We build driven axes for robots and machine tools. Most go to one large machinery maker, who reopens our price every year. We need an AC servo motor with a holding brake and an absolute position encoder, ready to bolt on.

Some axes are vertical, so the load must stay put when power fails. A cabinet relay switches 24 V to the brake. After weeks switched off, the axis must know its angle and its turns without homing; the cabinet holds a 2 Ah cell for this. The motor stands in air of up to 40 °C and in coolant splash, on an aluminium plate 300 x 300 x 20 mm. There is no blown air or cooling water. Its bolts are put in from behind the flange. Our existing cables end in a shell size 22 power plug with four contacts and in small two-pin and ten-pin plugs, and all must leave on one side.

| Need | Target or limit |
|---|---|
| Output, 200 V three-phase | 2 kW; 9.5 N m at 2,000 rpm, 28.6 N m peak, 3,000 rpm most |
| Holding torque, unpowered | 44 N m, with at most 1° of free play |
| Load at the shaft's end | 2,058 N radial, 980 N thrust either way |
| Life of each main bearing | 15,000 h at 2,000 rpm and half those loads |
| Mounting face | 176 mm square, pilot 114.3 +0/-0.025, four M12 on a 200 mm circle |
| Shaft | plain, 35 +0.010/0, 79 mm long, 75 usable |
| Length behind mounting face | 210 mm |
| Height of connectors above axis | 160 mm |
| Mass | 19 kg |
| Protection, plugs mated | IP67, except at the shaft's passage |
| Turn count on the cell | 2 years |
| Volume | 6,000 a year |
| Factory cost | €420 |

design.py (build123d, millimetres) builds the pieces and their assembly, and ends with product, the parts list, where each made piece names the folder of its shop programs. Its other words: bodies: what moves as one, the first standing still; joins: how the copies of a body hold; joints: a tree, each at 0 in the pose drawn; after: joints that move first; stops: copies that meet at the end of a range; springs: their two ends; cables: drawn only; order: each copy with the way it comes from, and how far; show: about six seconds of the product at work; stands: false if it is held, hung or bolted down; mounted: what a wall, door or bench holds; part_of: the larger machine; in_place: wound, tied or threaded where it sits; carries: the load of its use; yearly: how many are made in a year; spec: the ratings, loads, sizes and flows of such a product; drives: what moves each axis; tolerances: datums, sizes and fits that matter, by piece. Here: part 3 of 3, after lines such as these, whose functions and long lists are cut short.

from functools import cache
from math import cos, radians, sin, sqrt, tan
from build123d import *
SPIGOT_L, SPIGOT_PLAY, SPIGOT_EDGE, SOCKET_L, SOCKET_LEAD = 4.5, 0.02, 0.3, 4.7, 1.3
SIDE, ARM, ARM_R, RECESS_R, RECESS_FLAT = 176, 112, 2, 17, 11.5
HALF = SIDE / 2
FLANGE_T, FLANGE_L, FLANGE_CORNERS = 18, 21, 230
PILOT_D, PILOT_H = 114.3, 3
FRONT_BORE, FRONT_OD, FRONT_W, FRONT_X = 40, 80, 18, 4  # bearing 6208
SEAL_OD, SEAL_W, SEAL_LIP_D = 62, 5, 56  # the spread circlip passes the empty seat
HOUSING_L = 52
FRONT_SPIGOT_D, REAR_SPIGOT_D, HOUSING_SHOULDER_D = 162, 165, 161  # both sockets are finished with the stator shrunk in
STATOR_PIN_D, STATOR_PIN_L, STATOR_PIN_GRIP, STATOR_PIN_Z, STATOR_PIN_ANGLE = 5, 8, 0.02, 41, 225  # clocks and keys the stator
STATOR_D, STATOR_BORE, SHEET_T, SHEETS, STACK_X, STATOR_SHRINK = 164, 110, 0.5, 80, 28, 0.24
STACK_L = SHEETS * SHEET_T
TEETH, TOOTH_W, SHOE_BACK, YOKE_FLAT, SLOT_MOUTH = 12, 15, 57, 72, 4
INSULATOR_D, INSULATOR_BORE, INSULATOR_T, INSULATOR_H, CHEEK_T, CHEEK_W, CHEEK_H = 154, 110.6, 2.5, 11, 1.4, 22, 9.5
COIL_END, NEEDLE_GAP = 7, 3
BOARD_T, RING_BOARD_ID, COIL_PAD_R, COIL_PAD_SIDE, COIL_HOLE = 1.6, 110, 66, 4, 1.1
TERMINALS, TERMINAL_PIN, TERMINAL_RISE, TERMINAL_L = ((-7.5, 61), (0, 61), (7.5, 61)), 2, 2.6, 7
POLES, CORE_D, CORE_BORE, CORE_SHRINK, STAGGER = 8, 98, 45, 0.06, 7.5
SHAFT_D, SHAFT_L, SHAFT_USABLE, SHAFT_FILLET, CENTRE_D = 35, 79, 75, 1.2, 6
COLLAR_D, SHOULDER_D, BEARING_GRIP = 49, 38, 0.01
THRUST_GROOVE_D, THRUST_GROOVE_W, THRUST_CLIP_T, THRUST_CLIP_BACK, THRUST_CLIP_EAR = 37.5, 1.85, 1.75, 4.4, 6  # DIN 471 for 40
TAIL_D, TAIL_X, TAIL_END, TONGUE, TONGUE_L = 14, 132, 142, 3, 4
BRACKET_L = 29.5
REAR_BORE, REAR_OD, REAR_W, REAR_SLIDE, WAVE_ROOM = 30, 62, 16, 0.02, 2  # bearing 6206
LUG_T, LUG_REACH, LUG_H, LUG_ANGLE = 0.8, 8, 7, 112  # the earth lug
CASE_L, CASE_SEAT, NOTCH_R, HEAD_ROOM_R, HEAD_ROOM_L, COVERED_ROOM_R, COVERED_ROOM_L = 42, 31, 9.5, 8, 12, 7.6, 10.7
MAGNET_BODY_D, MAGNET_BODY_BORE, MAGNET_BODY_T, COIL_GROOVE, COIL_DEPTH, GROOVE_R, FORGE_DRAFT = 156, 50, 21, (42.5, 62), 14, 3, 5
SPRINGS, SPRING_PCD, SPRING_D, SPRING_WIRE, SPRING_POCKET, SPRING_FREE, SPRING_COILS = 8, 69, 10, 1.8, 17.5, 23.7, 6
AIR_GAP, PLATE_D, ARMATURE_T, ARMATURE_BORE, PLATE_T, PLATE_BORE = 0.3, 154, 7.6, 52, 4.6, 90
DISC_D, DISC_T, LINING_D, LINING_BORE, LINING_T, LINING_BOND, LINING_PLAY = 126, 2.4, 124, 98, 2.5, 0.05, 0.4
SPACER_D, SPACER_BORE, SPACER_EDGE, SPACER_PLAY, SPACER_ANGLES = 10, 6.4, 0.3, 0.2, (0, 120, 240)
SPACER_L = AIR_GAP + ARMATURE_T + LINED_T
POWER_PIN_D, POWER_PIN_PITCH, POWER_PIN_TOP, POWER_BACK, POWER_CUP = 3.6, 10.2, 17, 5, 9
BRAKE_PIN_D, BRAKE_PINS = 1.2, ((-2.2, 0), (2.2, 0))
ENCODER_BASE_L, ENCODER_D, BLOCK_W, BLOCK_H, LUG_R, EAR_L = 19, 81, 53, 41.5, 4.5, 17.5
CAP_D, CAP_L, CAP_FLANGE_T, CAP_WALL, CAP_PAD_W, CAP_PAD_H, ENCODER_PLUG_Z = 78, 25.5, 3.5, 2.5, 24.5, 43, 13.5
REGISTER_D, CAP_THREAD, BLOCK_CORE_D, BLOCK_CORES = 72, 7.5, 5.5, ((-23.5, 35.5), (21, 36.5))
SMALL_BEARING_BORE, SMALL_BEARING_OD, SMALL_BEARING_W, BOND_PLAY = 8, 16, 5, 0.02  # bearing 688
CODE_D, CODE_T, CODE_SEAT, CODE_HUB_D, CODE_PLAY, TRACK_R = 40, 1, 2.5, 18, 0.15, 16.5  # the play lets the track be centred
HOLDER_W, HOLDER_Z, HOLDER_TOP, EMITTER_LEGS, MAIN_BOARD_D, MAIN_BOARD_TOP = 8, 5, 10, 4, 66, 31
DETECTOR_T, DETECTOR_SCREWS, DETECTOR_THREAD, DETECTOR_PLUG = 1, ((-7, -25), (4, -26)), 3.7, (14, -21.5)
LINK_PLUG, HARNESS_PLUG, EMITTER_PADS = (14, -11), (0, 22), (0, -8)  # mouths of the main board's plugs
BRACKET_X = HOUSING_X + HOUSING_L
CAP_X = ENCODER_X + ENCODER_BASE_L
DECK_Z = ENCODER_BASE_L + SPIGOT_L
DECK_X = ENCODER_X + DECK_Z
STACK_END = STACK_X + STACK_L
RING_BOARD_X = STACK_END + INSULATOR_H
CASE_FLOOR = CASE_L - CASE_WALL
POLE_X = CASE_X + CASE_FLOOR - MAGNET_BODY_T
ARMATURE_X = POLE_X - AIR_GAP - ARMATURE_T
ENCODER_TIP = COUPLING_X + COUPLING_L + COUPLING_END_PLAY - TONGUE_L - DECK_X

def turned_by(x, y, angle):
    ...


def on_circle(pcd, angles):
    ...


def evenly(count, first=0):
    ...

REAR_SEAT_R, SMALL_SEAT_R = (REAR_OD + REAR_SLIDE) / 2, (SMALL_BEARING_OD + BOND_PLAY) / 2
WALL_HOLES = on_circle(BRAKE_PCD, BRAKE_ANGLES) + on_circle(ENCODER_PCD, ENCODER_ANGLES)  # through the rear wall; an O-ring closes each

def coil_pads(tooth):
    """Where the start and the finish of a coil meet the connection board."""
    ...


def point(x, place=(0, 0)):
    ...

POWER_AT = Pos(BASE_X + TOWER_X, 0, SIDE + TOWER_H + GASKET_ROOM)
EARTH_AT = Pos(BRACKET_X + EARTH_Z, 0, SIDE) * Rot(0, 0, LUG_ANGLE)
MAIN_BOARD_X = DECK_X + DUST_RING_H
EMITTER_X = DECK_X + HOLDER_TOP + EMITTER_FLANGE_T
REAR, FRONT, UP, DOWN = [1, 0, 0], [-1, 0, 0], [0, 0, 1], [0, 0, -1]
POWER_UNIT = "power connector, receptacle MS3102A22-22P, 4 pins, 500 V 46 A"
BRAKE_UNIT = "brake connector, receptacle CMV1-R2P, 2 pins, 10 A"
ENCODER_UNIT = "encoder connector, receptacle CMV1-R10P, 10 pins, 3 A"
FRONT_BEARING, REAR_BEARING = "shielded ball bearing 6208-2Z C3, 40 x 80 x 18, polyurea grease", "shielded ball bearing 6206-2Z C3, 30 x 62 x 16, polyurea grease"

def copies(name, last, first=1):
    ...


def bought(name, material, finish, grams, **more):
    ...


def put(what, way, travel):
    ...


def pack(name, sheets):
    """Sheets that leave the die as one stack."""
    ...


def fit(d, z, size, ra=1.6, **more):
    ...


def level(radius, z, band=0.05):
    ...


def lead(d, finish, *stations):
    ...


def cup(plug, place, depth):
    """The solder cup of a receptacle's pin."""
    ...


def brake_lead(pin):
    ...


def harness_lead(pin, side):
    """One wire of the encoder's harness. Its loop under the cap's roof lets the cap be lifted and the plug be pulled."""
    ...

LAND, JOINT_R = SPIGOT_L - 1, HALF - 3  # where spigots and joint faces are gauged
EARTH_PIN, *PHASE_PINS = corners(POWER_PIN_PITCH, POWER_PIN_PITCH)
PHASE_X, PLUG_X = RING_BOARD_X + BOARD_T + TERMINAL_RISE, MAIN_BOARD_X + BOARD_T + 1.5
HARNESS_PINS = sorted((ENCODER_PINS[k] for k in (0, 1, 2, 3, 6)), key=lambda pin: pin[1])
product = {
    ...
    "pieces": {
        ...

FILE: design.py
        # only the wire is bought: the coils are wound on the teeth
        "Stator coil": bought("motor winding of enamelled copper wire 0.71 mm, class F, 138 turns, 200 V", "copper", "copper", 70),
        # the paper comes on a roll, and the inserting machine cuts and folds it
        "Slot liner": bought("aramid insulating paper 0.25 mm, strip 76 wide", "aramid", "#e8e0c8 plastic", 0.8, flexible=True),
        "Slot wedge": bought("aramid insulating paper 0.25 mm, strip 36 wide", "aramid", "#e8e0c8 plastic", 0.4, flexible=True),
        "Magnet": bought("neodymium magnet N42SH, crowned segment", "neodymium", "nickel", 22),
        "Magnet band": bought("aramid banding tape 0.3 mm with epoxy", "aramid", "#c9a83c plastic", 2.8, flexible=True),
        "Brake coil": bought("potted coil 24 V 34 W of the holding brake 44 N m", "copper", "copper", 400),
        "Coil potting": bought("epoxy potting resin, class F", "epoxy", "black plastic", 16),
        "Brake lining": bought("resin-bonded friction lining 124 x 98 x 2.5, static friction 0.4 or more", "bakelite", "#5a4632 plastic", 23),
        "Code disc": bought("absolute encoder code disc, chromium on glass, 40 x 8 x 1", "glass", "clear", 3),
        "Emitter": bought("infrared point-source LED 850 nm 50 mA, TO-46 with collimating lens", "steel", "nickel", 0.3),
        "Turn magnet": bought("neodymium ring magnet 12 x 8 x 2, N35SH, magnetised across", "neodymium", "nickel", 0.9),
        "Front bearing inner": bought(FRONT_BEARING, "bearing steel 100Cr6", "steel", 120),
        "Front bearing outer": bought(FRONT_BEARING, "bearing steel 100Cr6", "steel", 250),
        "Rear bearing inner": bought(REAR_BEARING, "bearing steel 100Cr6", "steel", 65),
        "Rear bearing outer": bought(REAR_BEARING, "bearing steel 100Cr6", "steel", 135),
        "Encoder bearing inner": {"bought": "BEARING 688"},
        "Encoder bearing outer": {"bought": "BEARING 688"},
        "Wave washer": bought("wave spring washer 61 x 51 x 0.5, free height 3.5", "spring steel", "blackened steel", 3.5, flexible=True),
        "Oil seal": bought("radial shaft seal TC 40 x 62 x 5, FKM", "rubber FKM", "black rubber", 13),
        "Flange O-ring": {"bought": "ORING 156x1.5", "material": "rubber NBR"},
        "Bracket O-ring": {"bought": "ORING 159x1.5", "material": "rubber NBR"},
        "Encoder O-ring": {"bought": "ORING 68x1.5", "material": "rubber NBR"},
        "Bearing O-ring": {"bought": "ORING 62x1.5", "material": "rubber NBR"},
        "Screw O-ring": {"bought": "ORING 9x1.5", "material": "rubber NBR"},
        "Plain washer": {"bought": "ISO7089 M8", "finish": "zinc steel"},
        "Stator pin": {"bought": "ISO2338 5x8"},
        "Key": bought("parallel key DIN 6885 A 8 x 7 x 28", "steel C45", "steel", 11.5),
        "Circlip": bought("circlip DIN 471 for a 25 mm shaft", "spring steel", "blackened steel", 2, flexible=True),
        "Thrust circlip": bought("circlip DIN 471 for a 40 mm shaft", "spring steel", "blackened steel", 6, flexible=True),
        "Power receptacle": bought(POWER_UNIT, "aluminium A380", "#232428 paint", 20),
        "Power insert": bought(POWER_UNIT, "PBT-GF30 V0", "black plastic", 9),
        "Power pin": bought(POWER_UNIT, "brass", "nickel", 2.2),
        "Brake receptacle": bought(BRAKE_UNIT, "zinc", "nickel", 9),
        "Brake insert": bought(BRAKE_UNIT, "PBT-GF30 V0", "black plastic", 1),
        "Brake pin": bought(BRAKE_UNIT, "brass", "nickel", 0.12),
        "Encoder receptacle": bought(ENCODER_UNIT, "zinc", "nickel", 9),
        "Encoder insert": bought(ENCODER_UNIT, "PBT-GF30 V0", "black plastic", 1),
        "Encoder pin": bought(ENCODER_UNIT, "brass", "gold", 0.05),
        "Power gasket": bought("flange gasket for a receptacle of shell size 22", "rubber NBR", "black rubber", 0.6),
        "Small gasket": bought("flange gasket for a CMV1 receptacle", "rubber NBR", "black rubber", 0.3),
        "Phase terminal": bought("right-angle board-in crimp terminal 2 mm2, 32 A, with insulated barrel", "brass", "tin", 1.2),
        "Earth lug": bought("angled earth ring terminal M4, 2 mm2", "copper", "tin", 1.2),
        **{f"Lock washer M{size}": bought(f"spring lock washer DIN 7980 M{size}", "spring steel", "zinc steel", grams) for size, grams in ((3, 0.1), (4, 0.2), (5, 0.5), (8, 1.1))},

        **{name: {"bought": size, "finish": "zinc steel"} for name, size in (
            ("Short frame screw", "ISO4762 M8x25"), ("Long frame screw", "ISO4762 M8x50"),
            ("Plate screw, thread lock", "ISO7380 M6x30"), ("Base screw", "ISO4762 M5x16"),
            ("Retainer screw, thread lock", "ISO10642 M4x12"), ("Earth screw", "ISO4762 M4x8"), ("Power screw", "ISO4762 M3x10"), ("Encoder screw, thread lock", "ISO7045 M4x25"),
            ("Cap screw", "ISO7045 M3x10"), ("Receptacle screw, thread lock", "ISO4762 M3x6"), ("Board screw, thread lock", "ISO7045 M2.5x14"), ("Detector screw, thread lock", "ISO7045 M2x4"))},
    },
    "bodies": {
        "frame": ["Front flange-1"],
        # the lined disc also slides on its spline within the air gap, and the coupling disc floats on its tongues
        "rotor": ["Shaft-1", *copies("Rotor lamination", SHEETS), *copies("Magnet", 2 * POLES), *copies("Magnet band", 2), *copies("Balance ring", 2),
                  "Front bearing inner-1", "Rear bearing inner-1", "Key-1", "Brake hub-1", "Circlip-1", "Thrust circlip-1", "Friction disc-1", *copies("Brake lining", 2),
                  "Coupling-1", "Encoder shaft-1", *copies("Encoder bearing inner", 2), "Code disc-1", "Turn magnet-1"],
        "armature": ["Armature-1"],
    },
    "joins": [
        # the die interlocks the sheets into one stator pack and two rotor packs
        *[[f"Stator lamination-{k}", f"Stator lamination-{k + 1}", "press"] for k in range(1, SHEETS)],
        *[[f"Rotor lamination-{k}", f"Rotor lamination-{k + 1}", "press"] for k in range(1, SHEETS) if k != SHEETS // 2],
        ["Stator pin-1", "Stator housing-1", "press"],  # with sealant
        # the housing is shrunk onto the stator at 200 C and grips it up to 125 C; the rotor core is shrunk onto the shaft
        *[[sheet, "Stator housing-1", "press"] for sheet in copies("Stator lamination", SHEETS)],
        *[[piece, "Shaft-1", "press"] for piece in (*copies("Rotor lamination", SHEETS), *copies("Balance ring", 2), "Front bearing inner-1", "Rear bearing inner-1")],
        *[[f"Magnet-{k + 1}", f"Rotor lamination-{(2 * (k // POLES) + 1) * SHEETS // 4}", "glue"] for k in range(2 * POLES)],
        *[[f"Magnet-{k + 1}", f"Magnet band-{k // POLES + 1}", "glue"] for k in range(2 * POLES)],
        *[[winding, end, "glue"] for winding in copies("Stator coil", TEETH) for end in copies("Insulator", 2)],  # wound on and varnished
        *[[f"{paper}-{k}", f"Stator coil-{k}", "glue"] for paper in ("Slot liner", "Slot wedge") for k in range(1, TEETH + 1)],  # by the varnish
        ["Connection board-1", "Insulator-2", "glue"],  # on three pegs, held by the soldered coil ends and the varnish
        *[[pin, "Connection board-1", "solder"] for pin in copies("Phase terminal", 3)],
        ["Oil seal-1", "Front flange-1", "press"],
        *[["Coil potting-1", piece, "glue"] for piece in ("Brake coil-1", "Magnet body-1")],
        *[[face, "Friction disc-1", "glue"] for face in copies("Brake lining", 2)],
        *[[clip, "Shaft-1", "snap"] for clip in ("Circlip-1", "Thrust circlip-1")],
        *[[race, "Encoder shaft-1", "glue"] for race in copies("Encoder bearing inner", 2)],
        *[[race, "Encoder base-1", "glue"] for race in copies("Encoder bearing outer", 2)],
        *[[piece, "Encoder shaft-1", "glue"] for piece in ("Code disc-1", "Turn magnet-1")],
        ["Emitter-1", "Emitter ring-1", "glue"],
        ["Dust cap-1", "Encoder receptacle-1", "press"],
    ],
    "joints": [
        {"name": "shaft", "type": "hinge", "on": "frame", "moves": "rotor", "at": point(FRONT_X + FRONT_W / 2), "axis": REAR, "after": {"brake": AIR_GAP}},
        # the springs apply it with 1525 N, and the hot coil lifts it with 2300 N; spacers, armature and lined disc are ground to set the gap
        {"name": "brake", "type": "slide", "on": "frame", "moves": "armature", "at": point(ARMATURE_X), "axis": REAR, "range": [0, AIR_GAP]},
    ],
    "stops": [{"joint": "brake", "at": 0, "between": ["Armature-1", "Brake lining-2"]},
              {"joint": "brake", "at": AIR_GAP, "between": ["Armature-1", "Magnet body-1"]}],
    "springs": [{"copy": f"Brake spring-{k + 1}", "from": ["armature", point(POLE_X - AIR_GAP, p)], "to": ["frame", point(POLE_X + SPRING_POCKET, p)]}
                for k, p in enumerate(on_circle(SPRING_PCD, evenly(SPRINGS)))],
    "drives": [{"joint": "shaft", "by": [f"Stator lamination-{SHEETS // 4}", "Magnet-1"], "rated": 9.5, "peak": 28.6, "speed": 18000, "brake": True}],
    # Supplies, all from the amplifier's cabinet, which holds their fuses and whose stop circuit cuts the first two:
    #   200 V three-phase, 10 A rated, 31 A peak: power receptacle, three 2 mm2 leads, connection board, twelve coils in star; earth to the bracket
    #   24 V, 1.4 A from the brake relay: brake receptacle, two 0.5 mm2 leads, brake coil
    #   5 V, 0.1 A: encoder receptacle, five-wire harness with the serial pair, main board; from there emitter and detector board
    #   3.6 V battery, 12 uA with the 5 V off: the same harness, to the main board's turn counter only
    # Power and brake leads are 50 mm longer than drawn: they are threaded in sight before their joint closes, and the slack lies under the receptacles
    "cables": [
        *[lead(2.8, f"{colour} plastic", (point(PHASE_X, (y, z + TERMINAL_L)), UP), ([PHASE_X, y, SIDE - 4], UP), (cup(POWER_AT, pin, POWER_CUP), UP))
          for (y, z), pin, colour in zip(TERMINALS, PHASE_PINS[::-1], ("red", "white", "black"))],
        lead(2.8, "green plastic", ((EARTH_AT * Pos(LUG_REACH, 0, LUG_H)).position, UP), (cup(POWER_AT, EARTH_PIN, POWER_CUP), UP)),
        *[lead(0.8, "copper", (point(STACK_END + INSULATOR_T + COIL_END, pad), REAR), (point(RING_BOARD_X + BOARD_T, pad), REAR)) for k in range(TEETH) for pad in coil_pads(k)],
        *[brake_lead(pin) for pin in BRAKE_PINS],
        *[harness_lead(pin, k - 2) for k, pin in enumerate(HARNESS_PINS)],
        *[lead(0.6, "grey plastic", (point(DECK_X + DETECTOR_T + 2, (DETECTOR_PLUG[0] + k - 2.5, DETECTOR_PLUG[1])), REAR),
               (point(MAIN_BOARD_X, (DETECTOR_PLUG[0] + k - 2.5, DETECTOR_PLUG[1])), REAR), (point(PLUG_X, (DETECTOR_PLUG[0] + k - 2.5, DETECTOR_PLUG[1] + 3.5)), UP),
               (point(PLUG_X, (LINK_PLUG[0] + k - 2.5, LINK_PLUG[1])), UP)) for k in range(6)],
        *[lead(0.5, "red plastic", (point(EMITTER_X + EMITTER_LEGS, (1.25 * side, -TRACK_R)), REAR), (point(EMITTER_X + EMITTER_LEGS + 2.8, (1.5 * side, (EMITTER_PADS[1] - TRACK_R) / 2)), UP),
               (point(EMITTER_X + EMITTER_LEGS - 1, (1.8 * side, EMITTER_PADS[1])), FRONT), (point(MAIN_BOARD_X + BOARD_T, (1.8 * side, EMITTER_PADS[1])), FRONT)) for side in (-1, 1)],
    ],
    "order": [
        pack("stator pack", copies("Stator lamination", SHEETS)),
        pack("front rotor pack", copies("Rotor lamination", SHEETS // 2)),
        pack("rear rotor pack", copies("Rotor lamination", SHEETS, SHEETS // 2 + 1)),
        {"group": "wound stator", "steps": [
            {"put": ["@stator pack"]}, put("Insulator-1", FRONT, 25), put("Insulator-2", REAR, 25), put(copies("Slot liner", TEETH), REAR, 60),
            {"put": copies("Stator coil", TEETH), "in_place": "wound"}, put(copies("Slot wedge", TEETH), REAR, 60),
            put("Connection board-1", REAR, 10), put(copies("Phase terminal", 3), REAR, 10)]},
        {"group": "stator", "steps": [{"put": ["Stator housing-1"]}, put("Stator pin-1", [0, *turned_by(1, 0, STATOR_PIN_ANGLE)], 15), put("@wound stator", REAR, 65)]},
        {"group": "rotor", "steps": [
            {"put": ["Shaft-1"]}, put("Balance ring-1", REAR, 125), put("@front rotor pack", REAR, 125), put("@rear rotor pack", REAR, 125),
            *[put(f"Magnet-{k + 1}", [0, *turned_by(1, 0, a)], 15) for k, a in enumerate(evenly(POLES) + evenly(POLES, STAGGER))],
            put("Balance ring-2", REAR, 85), *[{"put": [row], "in_place": "wound"} for row in copies("Magnet band", 2)],
            put(["Rear bearing inner-1", "Rear bearing outer-1"], REAR, 80)]},
        {"group": "lined disc", "steps": [{"put": ["Friction disc-1"]}, put("Brake lining-1", FRONT, 10), put("Brake lining-2", REAR, 10)]},
        {"group": "brake", "steps": [
            {"put": ["Magnet body-1"]}, put("Brake coil-1", FRONT, 20), {"put": ["Coil potting-1"], "in_place": "poured"},
            put(copies("Brake spring", SPRINGS), FRONT, 25), put(copies("Brake spacer", 3), FRONT, 20),
            # a mandrel in the magnet body's bore centres the disc until the springs clamp it
            put("Armature-1", FRONT, 20), put("@lined disc", FRONT, 20), put("Fixed plate-1", FRONT, 10), put(copies("Plate screw, thread lock", 3), FRONT, 35),
            put(copies("Screw O-ring", len(WALL_HOLES)), REAR, 10), put("Brake housing-1", REAR, 45),
            put(copies("Plain washer", 3), REAR, 10), put(copies("Lock washer M8", 7, 5), REAR, 10), put(copies("Short frame screw", 7, 5), REAR, 30),
            put("Small gasket-1", UP, 10), put(["Brake receptacle-1", "Brake insert-1", *copies("Brake pin", 2)], UP, 15), put(copies("Receptacle screw, thread lock", 4), UP, 15)]},
        {"group": "bracket", "steps": [{"put": ["Rear bracket-1"]}, put("Bearing O-ring-1", FRONT, 15), put("Bracket O-ring-1", FRONT, 10), put("Bracket O-ring-2", REAR, 10)]},
        {"group": "encoder", "steps": [
            {"put": ["Encoder base-1"]}, put(["Encoder bearing inner-1", "Encoder bearing outer-1"], REAR, 20), put("Bearing spacer-1", REAR, 15),
            put(["Encoder bearing inner-2", "Encoder bearing outer-2"], REAR, 15),
            # under a camera, the detector is set to the axis and the disc's track is centred before the glue is cured
            put("Detector board-1", REAR, 10), put(copies("Detector screw, thread lock", 2), REAR, 10), put("Encoder shaft-1", REAR, 30), put("Code disc-1", REAR, 10),
            put("Turn magnet-1", REAR, 10), put("Emitter ring-1", REAR, 15), put("Emitter-1", REAR, 10), put("Main board-1", REAR, 15), put(copies("Board screw, thread lock", 3), REAR, 20)]},
        {"group": "cap", "steps": [
            {"put": ["Encoder cap-1"]}, put("Small gasket-2", UP, 10), put(["Encoder receptacle-1", "Encoder insert-1", *copies("Encoder pin", 10)], UP, 15),
            put(copies("Receptacle screw, thread lock", 8, 5), UP, 15)]},
        {"put": ["Front flange-1"]},
        put(["Front bearing inner-1", "Front bearing outer-1"], REAR, 25), put("Bearing retainer-1", REAR, 10), put(copies("Retainer screw, thread lock", 4), REAR, 20),
        put("@rotor", REAR, 110),  # a sleeve through the empty seat of the oil seal backs the inner ring
        put("Thrust circlip-1", FRONT, 90), put("Flange O-ring-1", REAR, 130), put("@stator", REAR, 140),
        put(copies("Lock washer M8", 4), FRONT, 20), put(copies("Short frame screw", 4), FRONT, 40),
        put("Wave washer-1", REAR, 65), put("@bracket", REAR, 85),
        put(copies("Lock washer M8", 11, 8), REAR, 10), put(copies("Long frame screw", 4), REAR, 55),
        put("Key-1", UP, 10), put("Brake hub-1", REAR, 55), put("Circlip-1", REAR, 35),
        put("@brake", REAR, 60),  # released by 24 V at its receptacle once the splines have met
        put(copies("Lock washer M8", 15, 12), REAR, 15), put(copies("Long frame screw", 8, 5), REAR, 60),
        put("Earth lug-1", UP, 10), put("Lock washer M4-4", UP, 10), put("Earth screw-1", UP, 15),
        put("Base gasket-1", UP, 15), put("Power base-1", UP, 20), put(copies("Washer plate", 4), UP, 10),
        put(copies("Lock washer M5", 4), UP, 10), put(copies("Base screw", 4), UP, 20),
        put("Power gasket-1", UP, 10), put(["Power receptacle-1", "Power insert-1", *copies("Power pin", 4)], UP, 15),
        put(copies("Lock washer M3", 4), UP, 25), put(copies("Power screw", 4), UP, 30),
        # the tongue finds the coupling from 15 degrees off; then direct current locks the rotor on phase U, and the encoder stores that angle
        put("Coupling-1", REAR, 10), put("Encoder O-ring-1", REAR, 15), put("@encoder", REAR, 20),
        put(copies("Lock washer M4", 3), REAR, 10), put(copies("Encoder screw, thread lock", 3), REAR, 30),
        put("Encoder O-ring-2", REAR, 25), put("@cap", REAR, 30), put(copies("Lock washer M3", 8, 5), REAR, 25), put(copies("Cap screw", 4), REAR, 35),
        put("Oil seal-1", FRONT, 85), put("Dust cap-1", UP, 15),
    ],
    "show": [{"move": {"brake": AIR_GAP}, "seconds": 0.5}, {"move": {"shaft": 1080}, "seconds": 2.5}, {"move": {"shaft": 990}, "seconds": 0.7},
             {"move": {"shaft": 0}, "seconds": 2}, {"move": {"brake": 0}, "seconds": 0.5}],
    # the lengths from the front bearing to the encoder's tongue add up to +/-0.55, within the coupling's 1.2 of end room
    "tolerances": {
        "Front flange": {"datums": [[0, HALF - 10, 0], [0, PILOT_D / 2, -PILOT_H / 2]], "features": [
            fit(PILOT_D, -PILOT_H / 2, [-0.025, 0]), fit(FRONT_OD, FRONT_X + FRONT_W / 2, "H6", 0.8, position=0.03), fit(SEAL_OD, 0, "H8"),
            fit(FRONT_SPIGOT_D - SPIGOT_PLAY, FLANGE_L + LAND, "js6", position=0.03), level(FRONT_OD / 2 - 2, FRONT_X), level(JOINT_R, FLANGE_L)]},
        "Stator housing": {"datums": [[0, JOINT_R, 0], [0, FRONT_SPIGOT_D / 2, LAND]], "features": [
            fit(STATOR_D, HOUSING_L / 2, "H7"), fit(FRONT_SPIGOT_D, LAND, "H6"), fit(REAR_SPIGOT_D, HOUSING_L - LAND, "H6", position=0.03), level(JOINT_R, HOUSING_L)]},
        "Rear bracket": {"datums": [[0, JOINT_R, 0], [0, (REAR_SPIGOT_D - SPIGOT_PLAY) / 2, -LAND]], "features": [
            *[fit(REAR_SPIGOT_D - SPIGOT_PLAY, z, "js6") for z in (-LAND, BRACKET_L + LAND)],
            fit(2 * REAR_SEAT_R, REAR_W / 2, "JS6", 0.8, position=0.02), level(JOINT_R, BRACKET_L)]},
        "Brake housing": {"datums": [[0, JOINT_R, 0], [0, REAR_SPIGOT_D / 2, LAND]], "features": [
            fit(REAR_SPIGOT_D, LAND, "H7"), fit(MAGNET_BODY_D, CASE_FLOOR - 2, "H8"), fit(REGISTER_D - SPIGOT_PLAY, CASE_L + LAND, "js7", position=0.04), level(JOINT_R, CASE_L)]},
        "Encoder base": {"datums": [[0, ENCODER_D / 2 - 1, 0], [0, REGISTER_D / 2, LAND]], "features": [
            fit(REGISTER_D, LAND, "H7"), fit(REGISTER_D - SPIGOT_PLAY, ENCODER_BASE_L + LAND, "js7"),
            fit(2 * SMALL_SEAT_R, DECK_Z - SMALL_BEARING_W, "JS6", 0.8, position=0.04), level(TRACK_R, DECK_Z)]},
        "Encoder cap": {"features": [fit(REGISTER_D, LAND, "H8")]},
        "Encoder shaft": {"datums": [[0, SMALL_BEARING_BORE / 2 + 0.5, 0]], "features": [
            fit(SMALL_BEARING_BORE - BOND_PLAY, -SMALL_BEARING_W, "js6", 0.8), level(0, ENCODER_TIP, 0.1)]},
        "Shaft": {"datums": [[0, COLLAR_D / 2 - 1, FRONT_X + FRONT_W]], "features": [
            fit(SHAFT_D, -SHAFT_L / 2, [0, 0.01], 0.8, position=0.02), fit(FRONT_BORE + BEARING_GRIP, FRONT_X + FRONT_W / 2, "js5", 0.4),
            fit(REAR_BORE + BEARING_GRIP, BRACKET_X + REAR_W / 2, "js5", 0.4), fit(CORE_BORE + CORE_SHRINK, STACK_X + STACK_L / 2, "js6", 0.8),
            level(FRONT_BORE / 2 - 0.5, FRONT_X - THRUST_GROOVE_W), level(0, TAIL_END, 0.15)]},
        "Rotor lamination": {"features": [fit(CORE_BORE, SHEET_T / 2, [-0.045, 0.03], 3.2)]},
        "Armature": {"datums": [[0, LINING_BORE / 2, 0]], "features": [level(LINING_BORE / 2, ARMATURE_T, 0.02)]},
        "Brake spacer": {"datums": [[0, SPACER_D / 2 - 1, 0]], "features": [level(SPACER_D / 2 - 1, SPACER_L, 0.02)]},
        "Friction disc": {"datums": [[0, LINING_D / 2 - 5, 0]], "features": [level(LINING_D / 2 - 5, DISC_T, 0.03)]},
    },
    "carries": [{"on": ["Shaft-1"], "newtons": 2058}],
    "stands": False,
    "mounted": ["Front flange-1"],
    "part_of": "axis of a robot or machine tool",
    "spec": {
        # IP67 holds with the plugs mated, and not for the shaft's passage
        "size": [SHAFT_L + CAP_X + CAP_L, SIDE, 229], "grams": 17000, "volts": 200, "watts": 2000, "ip": 67, "rpm": 3000,
        "mates": [["Front flange-1", "PCD 200"]],
        # the radial load is the most that is allowed; the bearings last 20,000 hours at half of it
        "loads": [{"on": "Shaft-1", "newtons": 2058, "way": DOWN, "at": point(-SHAFT_L)}, {"on": "Shaft-1", "newtons": 980, "way": REAR, "at": point(-SHAFT_L)},
                  {"joint": "shaft", "newton_metres": 28.6}],
    },
}
